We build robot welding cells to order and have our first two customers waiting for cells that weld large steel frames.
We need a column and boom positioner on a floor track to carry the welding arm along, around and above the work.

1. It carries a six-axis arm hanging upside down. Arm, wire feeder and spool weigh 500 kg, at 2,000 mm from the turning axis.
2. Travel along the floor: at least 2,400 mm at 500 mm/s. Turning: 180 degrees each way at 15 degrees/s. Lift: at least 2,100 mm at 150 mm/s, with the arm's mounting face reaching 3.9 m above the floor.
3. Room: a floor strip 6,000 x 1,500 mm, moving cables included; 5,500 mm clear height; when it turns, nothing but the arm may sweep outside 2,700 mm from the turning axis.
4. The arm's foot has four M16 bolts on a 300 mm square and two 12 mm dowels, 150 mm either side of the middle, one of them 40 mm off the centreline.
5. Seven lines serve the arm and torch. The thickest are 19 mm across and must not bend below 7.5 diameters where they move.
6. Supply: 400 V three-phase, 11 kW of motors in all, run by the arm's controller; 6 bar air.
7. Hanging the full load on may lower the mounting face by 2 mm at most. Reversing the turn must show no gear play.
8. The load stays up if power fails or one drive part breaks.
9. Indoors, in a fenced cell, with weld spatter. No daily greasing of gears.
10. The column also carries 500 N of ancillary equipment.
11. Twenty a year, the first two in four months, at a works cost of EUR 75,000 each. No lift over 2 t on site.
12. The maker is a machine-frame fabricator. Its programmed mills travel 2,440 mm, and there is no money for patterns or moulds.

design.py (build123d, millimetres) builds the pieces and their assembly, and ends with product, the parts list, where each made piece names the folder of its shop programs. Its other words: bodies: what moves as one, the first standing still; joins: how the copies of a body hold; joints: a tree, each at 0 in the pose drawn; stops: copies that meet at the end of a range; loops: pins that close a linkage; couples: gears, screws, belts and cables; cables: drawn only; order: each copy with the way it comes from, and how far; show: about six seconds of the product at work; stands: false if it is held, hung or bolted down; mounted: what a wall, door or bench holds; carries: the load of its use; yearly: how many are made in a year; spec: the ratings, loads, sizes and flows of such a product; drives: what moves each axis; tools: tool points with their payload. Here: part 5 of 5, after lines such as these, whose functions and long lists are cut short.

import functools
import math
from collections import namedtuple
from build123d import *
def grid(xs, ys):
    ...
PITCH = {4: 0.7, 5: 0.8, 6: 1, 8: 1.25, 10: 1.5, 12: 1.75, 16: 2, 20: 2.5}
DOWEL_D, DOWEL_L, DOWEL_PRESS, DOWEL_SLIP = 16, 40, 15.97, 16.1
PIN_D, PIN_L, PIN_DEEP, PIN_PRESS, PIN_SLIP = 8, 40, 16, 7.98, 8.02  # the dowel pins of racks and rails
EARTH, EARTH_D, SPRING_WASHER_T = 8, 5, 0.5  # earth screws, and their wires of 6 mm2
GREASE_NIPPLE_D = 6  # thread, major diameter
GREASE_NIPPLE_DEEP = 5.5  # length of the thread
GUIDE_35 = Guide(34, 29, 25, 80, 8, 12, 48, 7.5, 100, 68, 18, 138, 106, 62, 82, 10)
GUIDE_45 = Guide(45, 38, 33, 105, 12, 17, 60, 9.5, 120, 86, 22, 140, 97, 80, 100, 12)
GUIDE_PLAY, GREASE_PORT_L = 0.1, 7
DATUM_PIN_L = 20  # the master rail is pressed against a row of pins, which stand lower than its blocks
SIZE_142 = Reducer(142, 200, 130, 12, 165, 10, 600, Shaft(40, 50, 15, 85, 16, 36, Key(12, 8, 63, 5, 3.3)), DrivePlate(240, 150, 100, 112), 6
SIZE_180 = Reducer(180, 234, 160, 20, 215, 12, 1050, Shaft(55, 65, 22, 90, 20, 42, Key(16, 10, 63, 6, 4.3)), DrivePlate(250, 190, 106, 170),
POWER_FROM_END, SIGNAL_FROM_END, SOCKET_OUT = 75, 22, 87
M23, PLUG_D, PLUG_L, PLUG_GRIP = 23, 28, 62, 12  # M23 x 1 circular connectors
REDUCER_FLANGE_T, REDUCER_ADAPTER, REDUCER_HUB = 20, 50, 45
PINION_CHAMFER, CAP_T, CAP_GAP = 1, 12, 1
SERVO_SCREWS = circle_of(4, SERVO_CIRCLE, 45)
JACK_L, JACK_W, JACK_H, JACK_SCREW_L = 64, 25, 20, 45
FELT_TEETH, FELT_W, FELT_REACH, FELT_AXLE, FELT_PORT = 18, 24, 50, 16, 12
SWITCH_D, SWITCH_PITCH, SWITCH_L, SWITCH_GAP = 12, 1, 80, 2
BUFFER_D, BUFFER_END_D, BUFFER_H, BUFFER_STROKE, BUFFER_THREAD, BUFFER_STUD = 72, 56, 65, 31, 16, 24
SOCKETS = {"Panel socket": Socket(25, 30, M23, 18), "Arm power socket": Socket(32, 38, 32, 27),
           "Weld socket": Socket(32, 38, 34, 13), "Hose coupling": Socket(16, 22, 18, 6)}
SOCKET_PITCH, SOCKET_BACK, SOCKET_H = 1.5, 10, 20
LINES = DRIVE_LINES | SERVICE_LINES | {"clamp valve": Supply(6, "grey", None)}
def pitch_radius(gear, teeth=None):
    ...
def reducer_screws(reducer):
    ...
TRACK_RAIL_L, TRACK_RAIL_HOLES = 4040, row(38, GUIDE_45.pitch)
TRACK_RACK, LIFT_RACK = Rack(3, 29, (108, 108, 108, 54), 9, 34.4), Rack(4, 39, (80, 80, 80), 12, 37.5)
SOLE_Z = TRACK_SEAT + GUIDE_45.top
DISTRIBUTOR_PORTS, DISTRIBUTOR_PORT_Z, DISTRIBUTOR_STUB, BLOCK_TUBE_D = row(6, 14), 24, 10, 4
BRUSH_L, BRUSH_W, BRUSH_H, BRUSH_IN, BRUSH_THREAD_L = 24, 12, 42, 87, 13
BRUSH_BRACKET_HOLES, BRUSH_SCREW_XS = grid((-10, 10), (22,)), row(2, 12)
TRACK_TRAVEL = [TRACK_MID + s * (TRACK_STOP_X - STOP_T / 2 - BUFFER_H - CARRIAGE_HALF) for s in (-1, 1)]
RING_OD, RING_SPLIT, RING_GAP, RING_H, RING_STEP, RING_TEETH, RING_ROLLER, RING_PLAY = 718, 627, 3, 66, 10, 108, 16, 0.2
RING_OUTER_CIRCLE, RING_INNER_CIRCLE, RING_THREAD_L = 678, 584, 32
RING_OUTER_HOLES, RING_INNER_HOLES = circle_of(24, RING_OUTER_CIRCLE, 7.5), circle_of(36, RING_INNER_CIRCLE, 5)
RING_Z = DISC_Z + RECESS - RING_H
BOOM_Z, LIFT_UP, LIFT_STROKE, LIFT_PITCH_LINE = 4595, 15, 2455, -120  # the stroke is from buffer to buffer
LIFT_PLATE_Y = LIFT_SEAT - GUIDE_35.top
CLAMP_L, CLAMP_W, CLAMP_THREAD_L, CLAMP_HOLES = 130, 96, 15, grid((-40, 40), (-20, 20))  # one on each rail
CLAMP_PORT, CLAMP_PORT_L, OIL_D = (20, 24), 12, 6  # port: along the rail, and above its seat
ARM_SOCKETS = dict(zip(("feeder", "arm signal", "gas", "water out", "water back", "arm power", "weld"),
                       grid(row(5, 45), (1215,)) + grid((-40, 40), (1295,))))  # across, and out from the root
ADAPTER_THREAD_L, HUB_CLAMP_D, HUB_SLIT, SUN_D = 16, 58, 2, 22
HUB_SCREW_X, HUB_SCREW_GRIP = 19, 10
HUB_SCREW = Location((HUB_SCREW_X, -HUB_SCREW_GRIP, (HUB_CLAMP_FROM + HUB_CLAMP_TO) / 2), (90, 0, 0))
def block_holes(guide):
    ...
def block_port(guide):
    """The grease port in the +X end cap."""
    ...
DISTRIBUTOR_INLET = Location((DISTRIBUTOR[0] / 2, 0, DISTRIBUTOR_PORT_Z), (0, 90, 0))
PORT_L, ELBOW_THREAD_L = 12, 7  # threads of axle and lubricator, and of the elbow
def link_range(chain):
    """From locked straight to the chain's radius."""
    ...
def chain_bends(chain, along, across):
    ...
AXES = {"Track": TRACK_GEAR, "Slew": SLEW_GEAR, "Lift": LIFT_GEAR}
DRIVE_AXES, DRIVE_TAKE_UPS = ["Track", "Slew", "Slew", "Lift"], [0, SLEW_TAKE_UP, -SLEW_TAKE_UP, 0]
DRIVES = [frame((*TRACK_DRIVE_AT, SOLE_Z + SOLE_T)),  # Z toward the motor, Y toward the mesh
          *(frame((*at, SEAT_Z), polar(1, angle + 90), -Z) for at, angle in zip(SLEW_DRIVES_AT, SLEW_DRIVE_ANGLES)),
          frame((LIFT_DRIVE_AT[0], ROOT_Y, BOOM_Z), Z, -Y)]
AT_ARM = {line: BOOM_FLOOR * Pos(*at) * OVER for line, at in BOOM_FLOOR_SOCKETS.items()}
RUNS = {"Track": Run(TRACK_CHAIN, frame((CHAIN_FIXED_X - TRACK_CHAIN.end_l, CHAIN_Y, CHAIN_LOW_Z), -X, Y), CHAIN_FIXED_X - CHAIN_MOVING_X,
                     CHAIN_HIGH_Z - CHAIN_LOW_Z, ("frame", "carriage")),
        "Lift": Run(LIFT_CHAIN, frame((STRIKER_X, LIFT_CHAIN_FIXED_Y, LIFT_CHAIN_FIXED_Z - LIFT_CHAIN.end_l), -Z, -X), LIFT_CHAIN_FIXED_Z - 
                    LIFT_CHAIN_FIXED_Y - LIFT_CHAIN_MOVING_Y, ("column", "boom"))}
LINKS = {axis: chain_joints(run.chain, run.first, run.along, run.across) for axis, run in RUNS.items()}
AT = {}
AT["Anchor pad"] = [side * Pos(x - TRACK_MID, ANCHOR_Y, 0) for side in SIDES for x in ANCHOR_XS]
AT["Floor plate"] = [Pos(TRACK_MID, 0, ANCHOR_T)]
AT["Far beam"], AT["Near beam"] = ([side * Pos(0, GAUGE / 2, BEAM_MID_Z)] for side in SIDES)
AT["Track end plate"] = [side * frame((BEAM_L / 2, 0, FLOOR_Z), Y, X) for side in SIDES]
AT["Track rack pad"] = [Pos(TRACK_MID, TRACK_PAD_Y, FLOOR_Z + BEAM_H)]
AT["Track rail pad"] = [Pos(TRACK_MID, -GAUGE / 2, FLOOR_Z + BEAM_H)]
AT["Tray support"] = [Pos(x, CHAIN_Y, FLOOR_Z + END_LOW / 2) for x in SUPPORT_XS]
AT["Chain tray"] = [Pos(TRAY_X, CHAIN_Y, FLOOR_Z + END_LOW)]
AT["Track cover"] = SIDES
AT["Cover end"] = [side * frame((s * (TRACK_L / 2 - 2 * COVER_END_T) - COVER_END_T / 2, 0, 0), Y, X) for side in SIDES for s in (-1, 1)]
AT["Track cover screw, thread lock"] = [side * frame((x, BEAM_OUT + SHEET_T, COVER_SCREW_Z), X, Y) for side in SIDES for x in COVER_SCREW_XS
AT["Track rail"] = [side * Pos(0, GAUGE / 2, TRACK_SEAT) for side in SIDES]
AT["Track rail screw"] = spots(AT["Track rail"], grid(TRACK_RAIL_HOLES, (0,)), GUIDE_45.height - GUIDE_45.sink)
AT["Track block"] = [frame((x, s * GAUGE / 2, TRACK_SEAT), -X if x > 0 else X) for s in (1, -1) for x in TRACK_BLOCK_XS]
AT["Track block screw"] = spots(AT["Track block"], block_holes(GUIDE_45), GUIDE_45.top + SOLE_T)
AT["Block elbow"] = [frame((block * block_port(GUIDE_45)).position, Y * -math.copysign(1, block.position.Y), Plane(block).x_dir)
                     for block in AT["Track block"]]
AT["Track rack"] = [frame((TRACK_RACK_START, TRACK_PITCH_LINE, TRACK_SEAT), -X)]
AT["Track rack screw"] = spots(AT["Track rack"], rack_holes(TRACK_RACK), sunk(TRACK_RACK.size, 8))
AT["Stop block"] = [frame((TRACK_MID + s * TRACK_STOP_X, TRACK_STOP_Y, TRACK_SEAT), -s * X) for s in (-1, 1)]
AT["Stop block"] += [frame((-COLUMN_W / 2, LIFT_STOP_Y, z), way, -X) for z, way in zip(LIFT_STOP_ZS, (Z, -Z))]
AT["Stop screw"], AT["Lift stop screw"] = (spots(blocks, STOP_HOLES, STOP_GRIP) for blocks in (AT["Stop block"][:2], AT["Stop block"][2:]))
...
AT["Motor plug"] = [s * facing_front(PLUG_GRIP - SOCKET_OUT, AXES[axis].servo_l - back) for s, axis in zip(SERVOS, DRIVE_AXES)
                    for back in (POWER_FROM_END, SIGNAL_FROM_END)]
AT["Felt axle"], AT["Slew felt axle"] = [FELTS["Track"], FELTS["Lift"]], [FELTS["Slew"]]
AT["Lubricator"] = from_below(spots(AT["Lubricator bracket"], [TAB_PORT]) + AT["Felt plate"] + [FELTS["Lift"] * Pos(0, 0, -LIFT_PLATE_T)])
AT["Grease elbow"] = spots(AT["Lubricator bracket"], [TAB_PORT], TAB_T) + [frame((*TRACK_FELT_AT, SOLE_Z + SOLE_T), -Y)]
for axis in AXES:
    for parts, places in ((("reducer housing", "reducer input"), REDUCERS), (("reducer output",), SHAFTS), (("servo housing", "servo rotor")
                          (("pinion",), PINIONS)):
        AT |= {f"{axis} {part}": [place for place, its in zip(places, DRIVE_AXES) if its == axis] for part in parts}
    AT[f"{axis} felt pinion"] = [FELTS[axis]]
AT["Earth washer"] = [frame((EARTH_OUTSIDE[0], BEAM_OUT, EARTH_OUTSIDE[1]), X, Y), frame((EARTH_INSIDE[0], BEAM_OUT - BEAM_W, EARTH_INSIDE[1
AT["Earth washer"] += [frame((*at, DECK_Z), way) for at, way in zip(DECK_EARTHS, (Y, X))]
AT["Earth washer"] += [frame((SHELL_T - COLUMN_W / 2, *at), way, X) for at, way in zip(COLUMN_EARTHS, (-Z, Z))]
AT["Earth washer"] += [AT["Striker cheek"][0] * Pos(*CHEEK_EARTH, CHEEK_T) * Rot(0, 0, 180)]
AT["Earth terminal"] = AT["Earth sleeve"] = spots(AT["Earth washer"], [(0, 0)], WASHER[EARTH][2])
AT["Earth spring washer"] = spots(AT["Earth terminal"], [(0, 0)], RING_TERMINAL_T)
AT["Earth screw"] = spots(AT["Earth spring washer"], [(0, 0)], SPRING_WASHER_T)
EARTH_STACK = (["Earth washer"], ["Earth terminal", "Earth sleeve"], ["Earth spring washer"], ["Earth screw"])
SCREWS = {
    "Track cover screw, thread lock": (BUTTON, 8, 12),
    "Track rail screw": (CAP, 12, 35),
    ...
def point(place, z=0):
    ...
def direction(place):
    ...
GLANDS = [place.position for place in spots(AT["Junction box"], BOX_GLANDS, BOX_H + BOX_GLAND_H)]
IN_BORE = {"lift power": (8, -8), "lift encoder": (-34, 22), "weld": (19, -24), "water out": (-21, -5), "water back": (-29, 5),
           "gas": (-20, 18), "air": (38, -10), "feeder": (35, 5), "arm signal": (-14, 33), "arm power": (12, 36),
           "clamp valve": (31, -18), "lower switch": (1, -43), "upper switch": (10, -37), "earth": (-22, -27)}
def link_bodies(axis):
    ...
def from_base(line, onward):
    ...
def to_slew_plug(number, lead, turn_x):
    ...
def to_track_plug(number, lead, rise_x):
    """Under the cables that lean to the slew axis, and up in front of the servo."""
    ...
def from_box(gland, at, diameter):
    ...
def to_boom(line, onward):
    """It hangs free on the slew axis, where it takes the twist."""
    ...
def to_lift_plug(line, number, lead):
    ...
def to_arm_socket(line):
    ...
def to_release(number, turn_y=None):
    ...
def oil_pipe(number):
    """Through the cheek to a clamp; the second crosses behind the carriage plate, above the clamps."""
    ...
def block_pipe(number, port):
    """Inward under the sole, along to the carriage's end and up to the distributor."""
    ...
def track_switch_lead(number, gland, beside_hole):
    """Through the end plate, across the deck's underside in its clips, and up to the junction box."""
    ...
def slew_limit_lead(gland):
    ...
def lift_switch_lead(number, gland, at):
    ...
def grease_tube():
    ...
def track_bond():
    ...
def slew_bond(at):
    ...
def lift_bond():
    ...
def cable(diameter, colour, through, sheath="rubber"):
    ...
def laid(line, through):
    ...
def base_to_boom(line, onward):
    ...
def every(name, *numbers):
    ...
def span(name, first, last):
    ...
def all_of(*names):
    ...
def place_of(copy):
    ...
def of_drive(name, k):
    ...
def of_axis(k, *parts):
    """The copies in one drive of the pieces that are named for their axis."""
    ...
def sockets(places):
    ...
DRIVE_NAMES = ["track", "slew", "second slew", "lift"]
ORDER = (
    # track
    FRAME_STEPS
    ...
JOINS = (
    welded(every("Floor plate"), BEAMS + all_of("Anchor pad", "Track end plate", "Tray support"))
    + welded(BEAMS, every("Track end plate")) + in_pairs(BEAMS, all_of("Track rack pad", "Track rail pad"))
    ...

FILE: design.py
def drive_case(k):
    """What stands still in one drive."""
    shared = ("Drive plate", "Jack block", "Jack screw", "Jack nut", "Drive plate washer", "Drive plate screw",
              "Reducer screw", "Servo screw", "Jack block screw", "Motor plug")
    return of_axis(k, "reducer housing", "servo housing") + [copy for name in shared for copy in of_drive(name, k)]


def earth_set(*numbers):
    return [copy for names in EARTH_STACK for name in names for copy in every(name, *numbers)]


def bush_set(k):
    return every("Cable bush", k) + span("Bush washer", 3 * k - 2, 3 * k) + span("Bush screw, thread lock", 3 * k - 2, 3 * k)


BODIES = {
    "frame": every("Floor plate"),
    "carriage": (
        all_of("Track block", "Track block screw", "Drive sole plate", "Sole plate", "Carriage web", "Carriage end plate", "Deck",
               "Chain bracket", "Chain hood", "Hood screw", "Lubricator bracket", "Lubricator bracket screw", "Grease elbow",
               "Switch bracket", "Switch bracket screw, thread lock", "Junction box", "Junction box screw",
               "Brush bracket", "Brush bracket screw, thread lock", "Rack brush", "Brush screw, thread lock",
               "Pedestal foot", "Pedestal bolt", "Pedestal shell", "Pedestal rib", "Ring seat", "Pedestal top",
               "Pedestal hatch", "Pedestal hatch screw, thread lock", "Slewing ring outer", "Bolt sleeve", "Outer ring bolt, thread lock",
               "Felt plate", "Felt plate screw, thread lock", "Slew felt axle", "Slew limit switch", "Slew limit screw, thread lock",
               "Clip band", "Clip liner", "Clip washer", "Clip screw, thread lock", "Block elbow", "Grease distributor", "Distributor screw, thread lock")
        + ["Track chain end-2", "Felt axle-1"] + span("Chain screw", 3, 4) + span("Limit switch", 1, 2) + span("Switch nut", 1, 2)
        + span("Lubricator", 1, 2) + span("Grease nipple", 1, 2) + span("Dowel", 5, 6)
        + earth_set(3, 4) + bush_set(1) + drive_case(1) + drive_case(2) + drive_case(3)),
    "column": (
        all_of("Slewing ring inner", "Turntable disc", "Inner ring bolt, thread lock", "Column flange", "Column bolt, thread lock",
               "Column shell", "Column front", "Column diaphragm", "Cap frame", "Column cap", "Column cap screw", "Column gusset", "Stop pad",
               "Column cover", "Column cover screw, thread lock", "Lift rail pad", "Lift rack pad", "Lift rail", "Lift rail screw",
               "Lift rack", "Lift rack screw", "Lift rack pin", "Lift datum pin", "Lift trough", "Trough screw, thread lock", "Chain nut",
               *(name for name in AT if name.startswith("Shelf")))
        + ["Lift chain end-1"] + span("Chain screw", 5, 6) + every("Dowel", 1, 2, 9, 10)
        + span("Stop block", 3, 4) + every("Lift stop screw") + span("Buffer", 3, 4)
        + span("Limit switch", 3, 4) + span("Switch nut", 3, 4) + earth_set(5, 6) + bush_set(2)),
    "boom": (
        all_of("Lift block", "Rail clamp", "Lift carriage plate", "Lift block screw", "Striker bar", "Striker cheek", "Striker screw", "Root flange",
               "Clamp release", "Release screw, thread lock", "Root bolt, thread lock", "Top gusset", "Lower gusset", "Arm plate", "Drive cradle",
               *(name for name in AT if name.startswith("Boom")))
        + ["Lift chain end-2", "Felt axle-2", "Lubricator-3"] + bush_set(3) + span("Dowel", 3, 4) + span("Chain screw", 7, 8) + sockets(AT_ARM)
        + span("Grease nipple", 3, 6) + earth_set(7) + drive_case(4)),
}
# The slides' ranges run from buffer to buffer; the controller works inside the switches, over 2700 of track and 2400 of lift.
# The slew's full turn leaves no place for a fixed stop: the controller keeps its range, and the geared limit switch, whose cams turn
# less than once in all of it, opens the stop circuit at 185 degrees either way.
JOINTS = [
    {"name": "track", "type": "slide", "on": "frame", "moves": "carriage", "at": [0, 0, SOLE_Z], "axis": [1, 0, 0], "range": TRACK_TRAVEL},
    {"name": "slew", "type": "hinge", "on": "carriage", "moves": "column", "at": [0, 0, RING_Z + RING_H / 2], "axis": [0, 0, 1], "range": [-180, 180]},
    {"name": "lift", "type": "slide", "on": "column", "moves": "boom", "at": [0, LIFT_PLATE_Y, BOOM_Z], "axis": [0, 0, 1],
     "range": [LIFT_UP - LIFT_STROKE, LIFT_UP]},
]
COUPLES = []
CARRIERS = {"Track": "carriage", "Slew": "carriage", "Lift": "boom"}
MATES = {"Track": "Track rack-1", "Slew": "Slewing ring inner-1", "Lift": "Lift rack-1"}


def add_spindle(name, axis, copies):
    """A body that turns about the line of its first copy."""
    BODIES[name] = copies
    JOINTS.append({"name": name, "type": "hinge", "on": CARRIERS[axis], "moves": name, "at": list(place_of(copies[0]).position),
                   "axis": direction(DRIVES[DRIVE_AXES.index(axis)])})


def add_pinion(name, axis, teeth, copies):
    add_spindle(name, axis, copies)
    ratio = -RING_TEETH / teeth if axis == "Slew" else math.degrees(1 / pitch_radius(AXES[axis], teeth))
    COUPLES.append({"follows": name, "drive": axis.lower(), "ratio": ratio, "between": [copies[0], MATES[axis]]})


for k, (name, axis) in enumerate(zip(DRIVE_NAMES, DRIVE_AXES), 1):
    on_shaft = [copy for piece in ("Pinion key", "Pinion cap", "Pinion screw, thread lock") for copy in of_drive(piece, k)]
    add_pinion(f"{name} pinion", axis, AXES[axis].teeth, of_axis(k, "pinion", "reducer output") + on_shaft)
    add_spindle(f"{name} rotor", axis, of_axis(k, "servo rotor", "reducer input") + every("Hub screw", k))
    COUPLES.append({"follows": f"{name} rotor", "drive": f"{name} pinion", "ratio": AXES[axis].ratio,
                    "between": of_axis(k, "reducer input", "reducer output"), "unit": True})
for axis in AXES:
    add_pinion(f"{axis.lower()} felt", axis, FELT_TEETH, every(f"{axis} felt pinion"))
add_pinion("slew limit", "Slew", FELT_TEETH, every("Slew limit pinion"))

LOOPS = []
for axis, run in RUNS.items():
    bodies, pin = link_bodies(axis), direction(run.first)
    for k, (before, body, bend) in enumerate(zip([run.bodies[0], *bodies], bodies, chain_bends(run.chain, run.along, run.across))):
        BODIES[body] = every(f"{axis} chain {'inner' if k % 2 else 'outer'} link", k // 2 + 1)
        JOINTS.append({"name": body, "type": "hinge", "on": before, "moves": body, "at": list(LINKS[axis][k].position), "axis": pin,
                       "range": [limit - bend for limit in link_range(run.chain)], "limp": True})
    LOOPS.append({"between": [bodies[-1], run.bodies[1]], "at": list(LINKS[axis][-1].position), "axis": pin})


def rolled(pose):
    for axis, run in RUNS.items():
        drawn, moved = (chain_bends(run.chain, run.along - travel, run.across) for travel in (0, pose[axis.lower()]))
        pose = pose | {body: round(b - a, 3) for body, a, b in list(zip(link_bodies(axis), drawn, moved))[1:-1]}
    return pose


def work_cycle(*stations):
    steps, here = [], {"track": 0, "slew": 0, "lift": 0}
    for there, seconds in stations:
        count = math.ceil(max(abs(there[axis.lower()] - here[axis.lower()]) / (0.6 * run.chain.pitch) for axis, run in RUNS.items()))
        times = [seconds * math.acos(1 - 2 * k / count) / math.pi for k in range(count + 1)]
        steps += [{"move": rolled({joint: here[joint] + (there[joint] - here[joint]) * k / count for joint in here}),
                   "seconds": round(times[k] - times[k - 1], 3), "steady": True} for k in range(1, count + 1)]
        here = there
    return steps


BLUE, GREY, S355, S235 = "#6fb0dc paint", "#5c5e61 paint", "structural steel S355", "mild steel S235"
MADE = {
    (S355, GREY): ["Anchor pad", "Floor plate", "Far beam", "Near beam", "Track end plate", "Track rack pad", "Track rail pad",
                   "Tray support", "Chain bracket", "Pedestal foot", "Pedestal shell", "Pedestal rib", "Ring seat", "Pedestal top",
                   "Shelf bar", "Shelf pad", "Shelf arm", "Shelf back rail", "Shelf front rail", "Shelf strut", "Shelf post",
                   "Lift carriage plate", "Striker bar", "Striker cheek", "Root flange", "Boom floor", "Boom right side", "Boom left side", "Boom roof",
                   "Boom diaphragm", "Top gusset", "Lower gusset", "Arm plate"],
    (S355, BLUE): ["Carriage end plate", "Column flange", "Column shell", "Column front", "Column diaphragm", "Cap frame", "Column gusset",
                   "Lift rail pad", "Lift rack pad", "Stop pad"],
    (S355, "#c4c6c9 paint"): ["Drive sole plate", "Sole plate", "Carriage web", "Deck"],
    (S355, "zinc steel"): ["Stop block", "Switch cam", "Lubricator bracket", "Turntable disc", "Drive plate", "Lift drive plate", "Jack block", "Felt plate"],
    (S235, GREY): ["Chain tray", "Chain hood", "Column cover", "Lift trough", "Boom side hatch", "Drive cradle"],
    (S235, BLUE): ["Track cover", "Cover end", "Pedestal hatch", "Column cap", "Shelf tray", "Boom hatch"],
    (S235, "zinc steel"): ["Switch bracket", "Brush bracket"],
    ("steel C45", "zinc steel"): ["Pinion cap", "Lift pinion cap"],
    ("acetal (POM)", "black plastic"): ["Cable bush"],
}


def thread(male, diameter, start, end, pitch=None):
    return {"male": male, "d": diameter, "pitch": pitch or PITCH[diameter], "from": list(start), "to": list(end)}


def tapped(diameter, points, top, depth):
    return [thread(False, diameter, (x, y, top), (x, y, top - depth)) for x, y in points]


def port(place, diameter, depth):
    return thread(False, diameter, place.position, point(place, -depth))


def block_threads(guide):
    return tapped(guide.thread, block_holes(guide), guide.top, guide.flange) + [port(block_port(guide), GREASE_NIPPLE_D, GREASE_PORT_L)]


def rack_sold_as(rack):
    return f"gear rack module {rack.module}, {rack.size} x {rack.size}, induction hardened, in lengths of {' + '.join(map(str, rack.lengths))} teeth"


def bought(name, material, finish, grams, threads=()):
    return {"bought": name, "material": material, "finish": finish, "grams": grams, **({"threads": list(threads)} if threads else {})}


TRACK_GUIDE = f"profile rail and carriage 45, flanged, {TRACK_RAIL_L} long, three blocks, 77.6 kN"
LIFT_GUIDE = "profile rail and carriage 35, long flanged, 3250 long, two blocks, 60.2 kN"
SLEWING_RING = "crossed roller slewing ring bearing 718 x 66, preloaded, sealed, internal gear module 5, 108 teeth, 90 kN m"
SLEW_LIMIT = "geared rotary cam limit switch, worm 8:1, two positive-opening contacts 24 V, with a pinion module 5, 18 teeth"
RING_TERMINAL, P_CLIP = "crimp ring terminal M8, yellow, 4-6 mm2", "P-clip 5 mm, band 12 wide, rubber-lined steel, M5"
PIECES = {name: {"folder": name.lower().replace(" ", "_"), "material": material, "finish": finish} for (material, finish), names in MADE.items()
          for name in names}
PIECES |= {name: {"bought": f"{kind} M{d}x{length}"} for name, (kind, d, length) in SCREWS.items()}
PIECES |= {
    "Jack screw": {"bought": f"ISO4017 M10x{JACK_SCREW_L}"}, "Jack nut": {"bought": "ISO4032 M10"}, "Switch nut": {"bought": "ISO4035 M12x1"},
    "Drive plate washer": {"bought": "ISO7089 M12"}, "Bush washer": {"bought": "ISO7089 M6"}, "Dowel": {"bought": f"ISO2338 {DOWEL_D}x{DOWEL_L}"},
    "Chain nut": {"bought": "ISO7040 M6"}, "Earth washer": {"bought": f"ISO7089 M{EARTH}"}, "Earth spring washer": {"bought": f"DIN137 M{EARTH}"},
    "Clip washer": {"bought": "ISO7089 M5"},
    "Track rack pin": {"bought": f"ISO2338 {PIN_D}x{PIN_L}"}, "Lift rack pin": {"bought": f"ISO2338 {PIN_D}x{PIN_L}"},
    "Track datum pin": {"bought": f"ISO2338 {PIN_D}x{DATUM_PIN_L}"}, "Lift datum pin": {"bought": f"ISO2338 {PIN_D}x{DATUM_PIN_L}"},
    "Bolt sleeve": bought("extension sleeve DIN 2510-7 for M16, 25 x 17 x 50", "alloy steel 42CrMo4", "blackened steel", 104),
    "Track rail": bought(TRACK_GUIDE, "bearing steel", "ground steel", 42000),
    "Track block": bought(TRACK_GUIDE, "bearing steel", "ground steel", 2800, block_threads(GUIDE_45)),
    "Lift rail": bought(LIFT_GUIDE, "bearing steel", "ground steel", 20500),

    "Lift block": bought(LIFT_GUIDE, "bearing steel", "ground steel", 2060, block_threads(GUIDE_35)),
    "Rail clamp": bought("safety rail clamp for size 35, spring-closed, opened by oil at 90 bar, holds 10 kN", "steel", "blackened steel", 3000,
                         tapped(10, CLAMP_HOLES, GUIDE_35.top, CLAMP_THREAD_L + 3)),
    "Clamp release": bought("air-over-oil intensifier 1:20 for 6 bar, with a 24 V 0.2 A valve that vents without current", "aluminium", "black paint", 1800),
    "Track rack": bought(rack_sold_as(TRACK_RACK), "steel C45", "blackened steel", 20300),
    "Lift rack": bought(rack_sold_as(LIFT_RACK), "steel C45", "blackened steel", 31400),
    "Slewing ring outer": bought(SLEWING_RING, "alloy steel 42CrMo4", "ground steel", 35000, tapped(16, RING_OUTER_HOLES, RING_THREAD_L, RING_THREAD_L)),
    "Slewing ring inner": bought(SLEWING_RING, "alloy steel 42CrMo4", "ground steel", 36000),
    "Slew limit switch": bought(SLEW_LIMIT, "aluminium", "yellow paint", 1400),
    "Slew limit pinion": bought(SLEW_LIMIT, "PA6", "black plastic", 250),
    "Grommet": bought("rubber grommet for a 28 hole in an 8 wall, bore 20", "rubber NBR", "black rubber", 5),
    "Rack brush": bought(f"block brush, brass wire 22 long, aluminium back {BRUSH_L} x {BRUSH_W} x {BRUSH_H} with two threads M5", "aluminium", "black paint", 55,
                         tapped(5, grid(BRUSH_SCREW_XS, (0,)), 0, BRUSH_THREAD_L)),
    "Buffer": bought(f"elastomer profile damper {BUFFER_D} x {BUFFER_H}, stroke {BUFFER_STROKE}, 1050 J, with its screw M16", "TPE", "black rubber", 260,
                     [thread(True, BUFFER_THREAD, (0, 0, 0), (0, 0, -BUFFER_STUD))]),
    "Limit switch": bought("inductive proximity switch M12 x 1, 24 V, 4 mm, normally closed", "brass", "nickel", 60,
                           [thread(True, SWITCH_D, (0, 0, 0), (0, 0, 8 - SWITCH_L), SWITCH_PITCH)]),
    "Junction box": bought("junction box 200 x 100 x 70, sheet steel, with terminals and 8 glands, IP65", "steel", "light grey paint", 1600),
    "Motor plug": bought("circular cable plug M23, keyed, 630 V 30 A or 17 signal pins", "zinc", "nickel", 140,
                         [thread(False, M23, (0, 0, 0), (0, 0, PLUG_GRIP), 1)]),
    "Felt axle": bought("hollow axle for a felt pinion, 16 x 50, M12", "steel", "zinc steel", 100, [thread(True, FELT_PORT, (0, 0, 0), (0, 0, -PORT_L))]),
    "Slew felt axle": bought("hollow axle for a felt pinion, 16 x 80, M12", "steel", "zinc steel", 145,
                             [thread(True, FELT_PORT, (0, 0, 0), (0, 0, -PORT_L))]),
    "Block elbow": bought("compression elbow M6 for a 4 mm grease pipe", "brass", "nickel", 12,
                          [thread(True, GREASE_NIPPLE_D, (0, 0, 0), (0, 0, -GREASE_NIPPLE_DEEP))]),
    "Grease distributor": bought("progressive grease distributor, six outlets for 4 mm pipe, inlet M6", "steel", "zinc steel", 1200,
                                 [port(DISTRIBUTOR_INLET, GREASE_NIPPLE_D, GREASE_PORT_L)]),
    "Lubricator": bought("automatic single-point lubricator 120 cm3, gas driven, with M12 adapter", "PA6", "yellow plastic", 230,
                         [thread(True, FELT_PORT, (0, 0, 0), (0, 0, -PORT_L))]),
    "Grease elbow": bought("push-in elbow M12 for a 6 mm grease tube", "brass", "nickel", 35,
                           [thread(True, FELT_PORT, (0, 0, 0), (0, 0, -ELBOW_THREAD_L))]),
    "Grease nipple": bought("grease nipple M6, DIN 71412 A, straight", "zinc steel", "zinc steel", 3.1,
                            [thread(True, GREASE_NIPPLE_D, (0, 0, -GREASE_NIPPLE_DEEP), (0, 0, 0))]),
    "Earth terminal": bought(RING_TERMINAL, "copper, tinned", "tin", 2.19),
    "Earth sleeve": bought(RING_TERMINAL, "pvc", "yellow plastic", 0.19),
    "Clip band": bought(P_CLIP, "zinc steel", "zinc steel", 4.2),
    "Clip liner": bought(P_CLIP, "rubber", "black rubber", 0.6) | {"flexible": True},
}
for name, grams in (("Pinion screw, thread lock", 70), ("Lift pinion screw, thread lock", 135)):
    _, d, length = SCREWS[name]
    PIECES[name] = bought(f"countersunk socket screw ISO 10642 M{d} x {length}, grade 10.9", "alloy steel", "blackened steel", grams,
                          [thread(True, d, (0, 0, -CAP_T), (0, 0, -length))])
for name, key, grams in (("Pinion key", SIZE_142.shaft.key, 45), ("Lift pinion key", SIZE_180.shaft.key, 75)):
    PIECES[name] = bought(f"parallel key DIN6885 A {key.width} x {key.height} x {key.length}, steel C45", "steel C45", "bright steel", grams)
for axis, grams in (("Track", 1850), ("Slew", 2250), ("Lift", 2400)):  # sold with the racks
    gear = AXES[axis]
    sold_as = f"spur pinion module {gear.module}, {gear.teeth} teeth, case hardened to 60 HRC, teeth ground, bore {gear.reducer.shaft.d} H7 with keyway"
    PIECES[f"{axis} pinion"] = bought(sold_as, "case-hardening steel 16MnCr5", "ground steel", grams)
for name, sold_as, material, grams in (
        ("Panel socket", "circular panel connector M23, keyed, thread M25 x 1.5, 630 V 30 A or 17 signal pins", "zinc", 80),
        ("Arm power socket", "circular panel connector, keyed, thread M32 x 1.5, 28 poles with earth, 500 V 13 A", "zinc", 160),
        ("Weld socket", "insulated welding panel socket 70-95 mm2, keyed, thread M32 x 1.5, 500 A", "brass", 190),
        ("Hose coupling", "bulkhead quick coupling, self-sealing, bore 5, thread M16 x 1.5, 15 bar", "brass", 60)):
    PIECES[name] = bought(sold_as, material, "nickel", grams, [thread(True, SOCKETS[name].thread, (0, 0, 0), (0, 0, -SOCKET_BACK), SOCKET_PITCH)])
for axis, end_grams, link_grams in (("Track", 420, 445), ("Lift", 160, 210)):
    chain = RUNS[axis].chain
    sold_as = f"energy chain {chain.width} x {chain.height}, R{chain.radius}, {chain.links} links of pitch {chain.pitch}, with end brackets and strain relief"
    sold_as += ", and a shelf in every link" * bool(chain.shelf)
    PIECES |= {f"{axis} chain {part}": bought(sold_as, "PA6-GF30", "#58595b plastic", grams)
               for part, grams in (("end", end_grams), ("outer link", link_grams), ("inner link", link_grams))}
REDUCER_GRAMS = {SIZE_142: (11500, 5500, 800), SIZE_180: (22000, 10800, 800)}  # housing, output, input
for axis, rating, brake, grams in (("Track", "4 kW, 12.7 N m, 3000 rpm", 24, 19000), ("Slew", "2 kW, 9.5 N m, 2000 rpm", 10, 14000),
                                   ("Lift", "3 kW, 14.3 N m, 2000 rpm", 24, 17500)):
    gear = AXES[axis]
    servo = f"AC servo motor 130, 400 V, {rating}, with {brake} N m brake and multiturn absolute encoder"
    reducer, shaft = gear.reducer, gear.reducer.shaft
    gearbox = f"planetary gearbox {reducer.width}, two stages, ratio {gear.ratio}:1, {reducer.torque} N m, with taper roller output bearings and clamping hub"
    housing_grams, output_grams, input_grams = REDUCER_GRAMS[reducer]
    sockets = [thread(True, M23, *((0, d - SOCKET_OUT, gear.servo_l - back) for d in (0, PLUG_GRIP + 2)), 1) for back in (POWER_FROM_END, SIGNAL_FROM_END)]
    PIECES |= {
        f"{axis} servo housing": bought(servo, "aluminium", "black paint", 0.7 * grams, sockets),
        f"{axis} servo rotor": bought(servo, "steel", "bright steel", 0.3 * grams),
        f"{axis} reducer housing": bought(gearbox, "steel", "#aeb3b8 paint", housing_grams,
                                          tapped(reducer.screw, reducer_screws(reducer), REDUCER_FLANGE_T, REDUCER_FLANGE_T)
                                          + tapped(8, SERVO_SCREWS, reducer.length, ADAPTER_THREAD_L)),
        f"{axis} reducer output": bought(gearbox, "steel", "bright steel", output_grams,
                                         tapped(shaft.thread, [(0, 0)], shaft.thread_l - shaft.end, shaft.thread_l)),
        f"{axis} reducer input": bought(gearbox, "steel", "bright steel", input_grams,
                                        [thread(False, 6, *((HUB_SCREW_X, y, reducer.length + HUB_SCREW.position.Z) for y in (HUB_SLIT / 2, 20)))]),
        f"{axis} felt pinion": bought(f"felt lubricating pinion module {gear.module}, {FELT_TEETH} teeth", "felt", "#e8e0c8 felt", 20 * gear.module),
    }

product = {
    "name": "Column and boom positioner for a welding robot, on a floor track",
    "yearly": 20,
    "pieces": PIECES,
    "bodies": BODIES,
    "joins": JOINS,
    "joints": JOINTS,
    "loops": LOOPS,
    "couples": COUPLES,
    "stops": [{"joint": "track", "at": TRACK_TRAVEL[0], "between": ["Carriage end plate-1", "Buffer-1"]},
              {"joint": "track", "at": TRACK_TRAVEL[1], "between": ["Carriage end plate-2", "Buffer-2"]},
              {"joint": "lift", "at": LIFT_UP - LIFT_STROKE, "between": ["Striker bar-1", "Buffer-3"]},
              {"joint": "lift", "at": LIFT_UP, "between": ["Striker bar-2", "Buffer-4"]}],
    # The motors give 5.3 kN, 4.8 kN m each and 13.4 kN through their gearing; the ratings are what racks and reducers bear.
    # Size 142 bears 600 N m and 9.4 kN across its shaft for good, size 180 bears 1050 N m and 14.5 kN, and each 1.5 times that
    # for a start or a stop; the amplifiers' torque limits are set to the peaks below.
    # The second slew servo follows the first and pulls against it with 1 kN m at the ring, so that neither teeth nor reducers have play;
    # their brakes close on that preload and keep it.
    # When the ring needs over 2.6 kN m, the controller has the second one help instead, so that neither shaft sees more than its 14.1 kN.
    # At rest the lift is held by its brake (24 kN at the rack) and by two rail clamps (20 kN), against 9.7 kN of boom and payload.
    "drives": [{"joint": "track", "by": ["Track servo housing-1", "Track servo rotor-1"], "rated": 4000, "peak": 10000, "speed": 500, "brake": True},
               {"joint": "slew", "by": ["Slew servo housing-1", "Slew servo rotor-1"], "rated": 2000, "peak": 4000, "speed": 15, "brake": True},
               {"joint": "lift", "by": ["Lift servo housing-1", "Lift servo rotor-1"], "rated": 12000, "peak": 18000, "speed": 150, "brake": True}],
    "tools": [{"on": "Arm plate-1", "at": list(AT["Arm plate"][0].position), "payload_kg": 500}],
    # Supply, through the sockets in the far beam; each circuit has its breaker or fuse in the arm's cabinet:
    #   400 V three-phase from one amplifier each, on 4 x 2.5 mm2 with earth and shield:
    #   track servo 9 A (limited to 17 A), each slew servo 5 A (4 A), lift servo 7 A (10 A).
    #   24 V, 1 A from each amplifier's brake output, on a shielded pair in the same cable.
    #   5 V, 0.2 A from each amplifier to its absolute encoder, on a cable of its own.
    #   24 V, 2 A from the safety module by the trunk to the junction box: four limit switches and both contacts of the slew's geared switch
    #   to its inputs, and its output to the valve of the clamps' intensifier, which has 6 bar of shop air by a hose of its own.
    #   To the sockets beside the arm plate: the arm's power (six motors, earth and brakes on 28 poles) and signals; and from the welding set
    #   its current (95 mm2, 350 A), gas, cooling water out and back, and the lead of the wire feeder, which rides on the arm with its spool.
    #   The welding return goes from the work straight to the set.
    #   The shop's earth goes to the screw on the far beam; three wires of 6 mm2 carry it past the bearings to carriage, column and boom.
    #   The machine works inside the cell's fence. The stop buttons and the gate switch belong to the cell and the cabinet:
    #   their two channels take the torque off all amplifiers and drop the brakes and the clamps.
    #   So does a lift motor that loses the boom's weight, as it would if a tooth or shaft broke.
    "cables": [
        laid("trunk", from_base("trunk", lambda x, y: [(x, y, 615), (GLANDS[0].X, GLANDS[0].Y, 615), GLANDS[0]])),
        *(laid(line, from_base(line, onward)) for line, onward in (
            ("track power", to_track_plug(1, 55, 0)), ("track encoder", to_track_plug(2, 33, -60)),
            ("slew power", to_slew_plug(3, 40, -40)), ("slew encoder", to_slew_plug(4, 45, 35)),
            ("second slew power", to_slew_plug(5, 25, -30)), ("second slew encoder", to_slew_plug(6, 40, -20)))),
        *(base_to_boom(line, to_lift_plug(line, number, lead)) for line, number, lead in (("lift power", 7, 60), ("lift encoder", 8, 100))),
        *(base_to_boom(line, to_arm_socket(line)) for line in ARM_SOCKETS),
        base_to_boom("air", to_release(4, -145)),
        laid("clamp valve", from_box(1, IN_BORE["clamp valve"], LINES["clamp valve"].d) + to_boom("clamp valve", to_release(3))),
        cable(5, "yellow", track_switch_lead(1, 6, -6)), cable(5, "yellow", track_switch_lead(2, 4, 6)), cable(8, "yellow", slew_limit_lead(5)),
        cable(5, "yellow", lift_switch_lead(3, 3, IN_BORE["lower switch"])), cable(5, "yellow", lift_switch_lead(4, 2, IN_BORE["upper switch"])),
        laid("earth", track_bond()), laid("earth", slew_bond(IN_BORE["earth"])), laid("earth", lift_bond()),
        cable(6, "white", grease_tube(), "plastic"),
        *(cable(OIL_D, "zinc", oil_pipe(number), "steel") for number in (1, 2)),
        *(cable(BLOCK_TUBE_D, "zinc", block_pipe(number, port), "steel") for number, port in enumerate((2, 1, 0, 3, 4, 5), 1)),
    ],
    "order": ORDER,
    "show": work_cycle(({"track": 1300, "slew": 0, "lift": -600}, 2),
                       ({"track": 1300, "slew": 90, "lift": -1400}, 2),
                       ({"track": -400, "slew": -45, "lift": -900}, 2.5),
                       ({"track": 0, "slew": 0, "lift": 0}, 1.5)),
    "carries": [{"on": ["Arm plate-1"], "newtons": 4900}, {"on": ["Shelf tray-1"], "newtons": 500}],
    "stands": False,
    "mounted": every("Anchor pad"),
    "spec": {"grams": 3700000, "volts": 400, "watts": 11000},
}
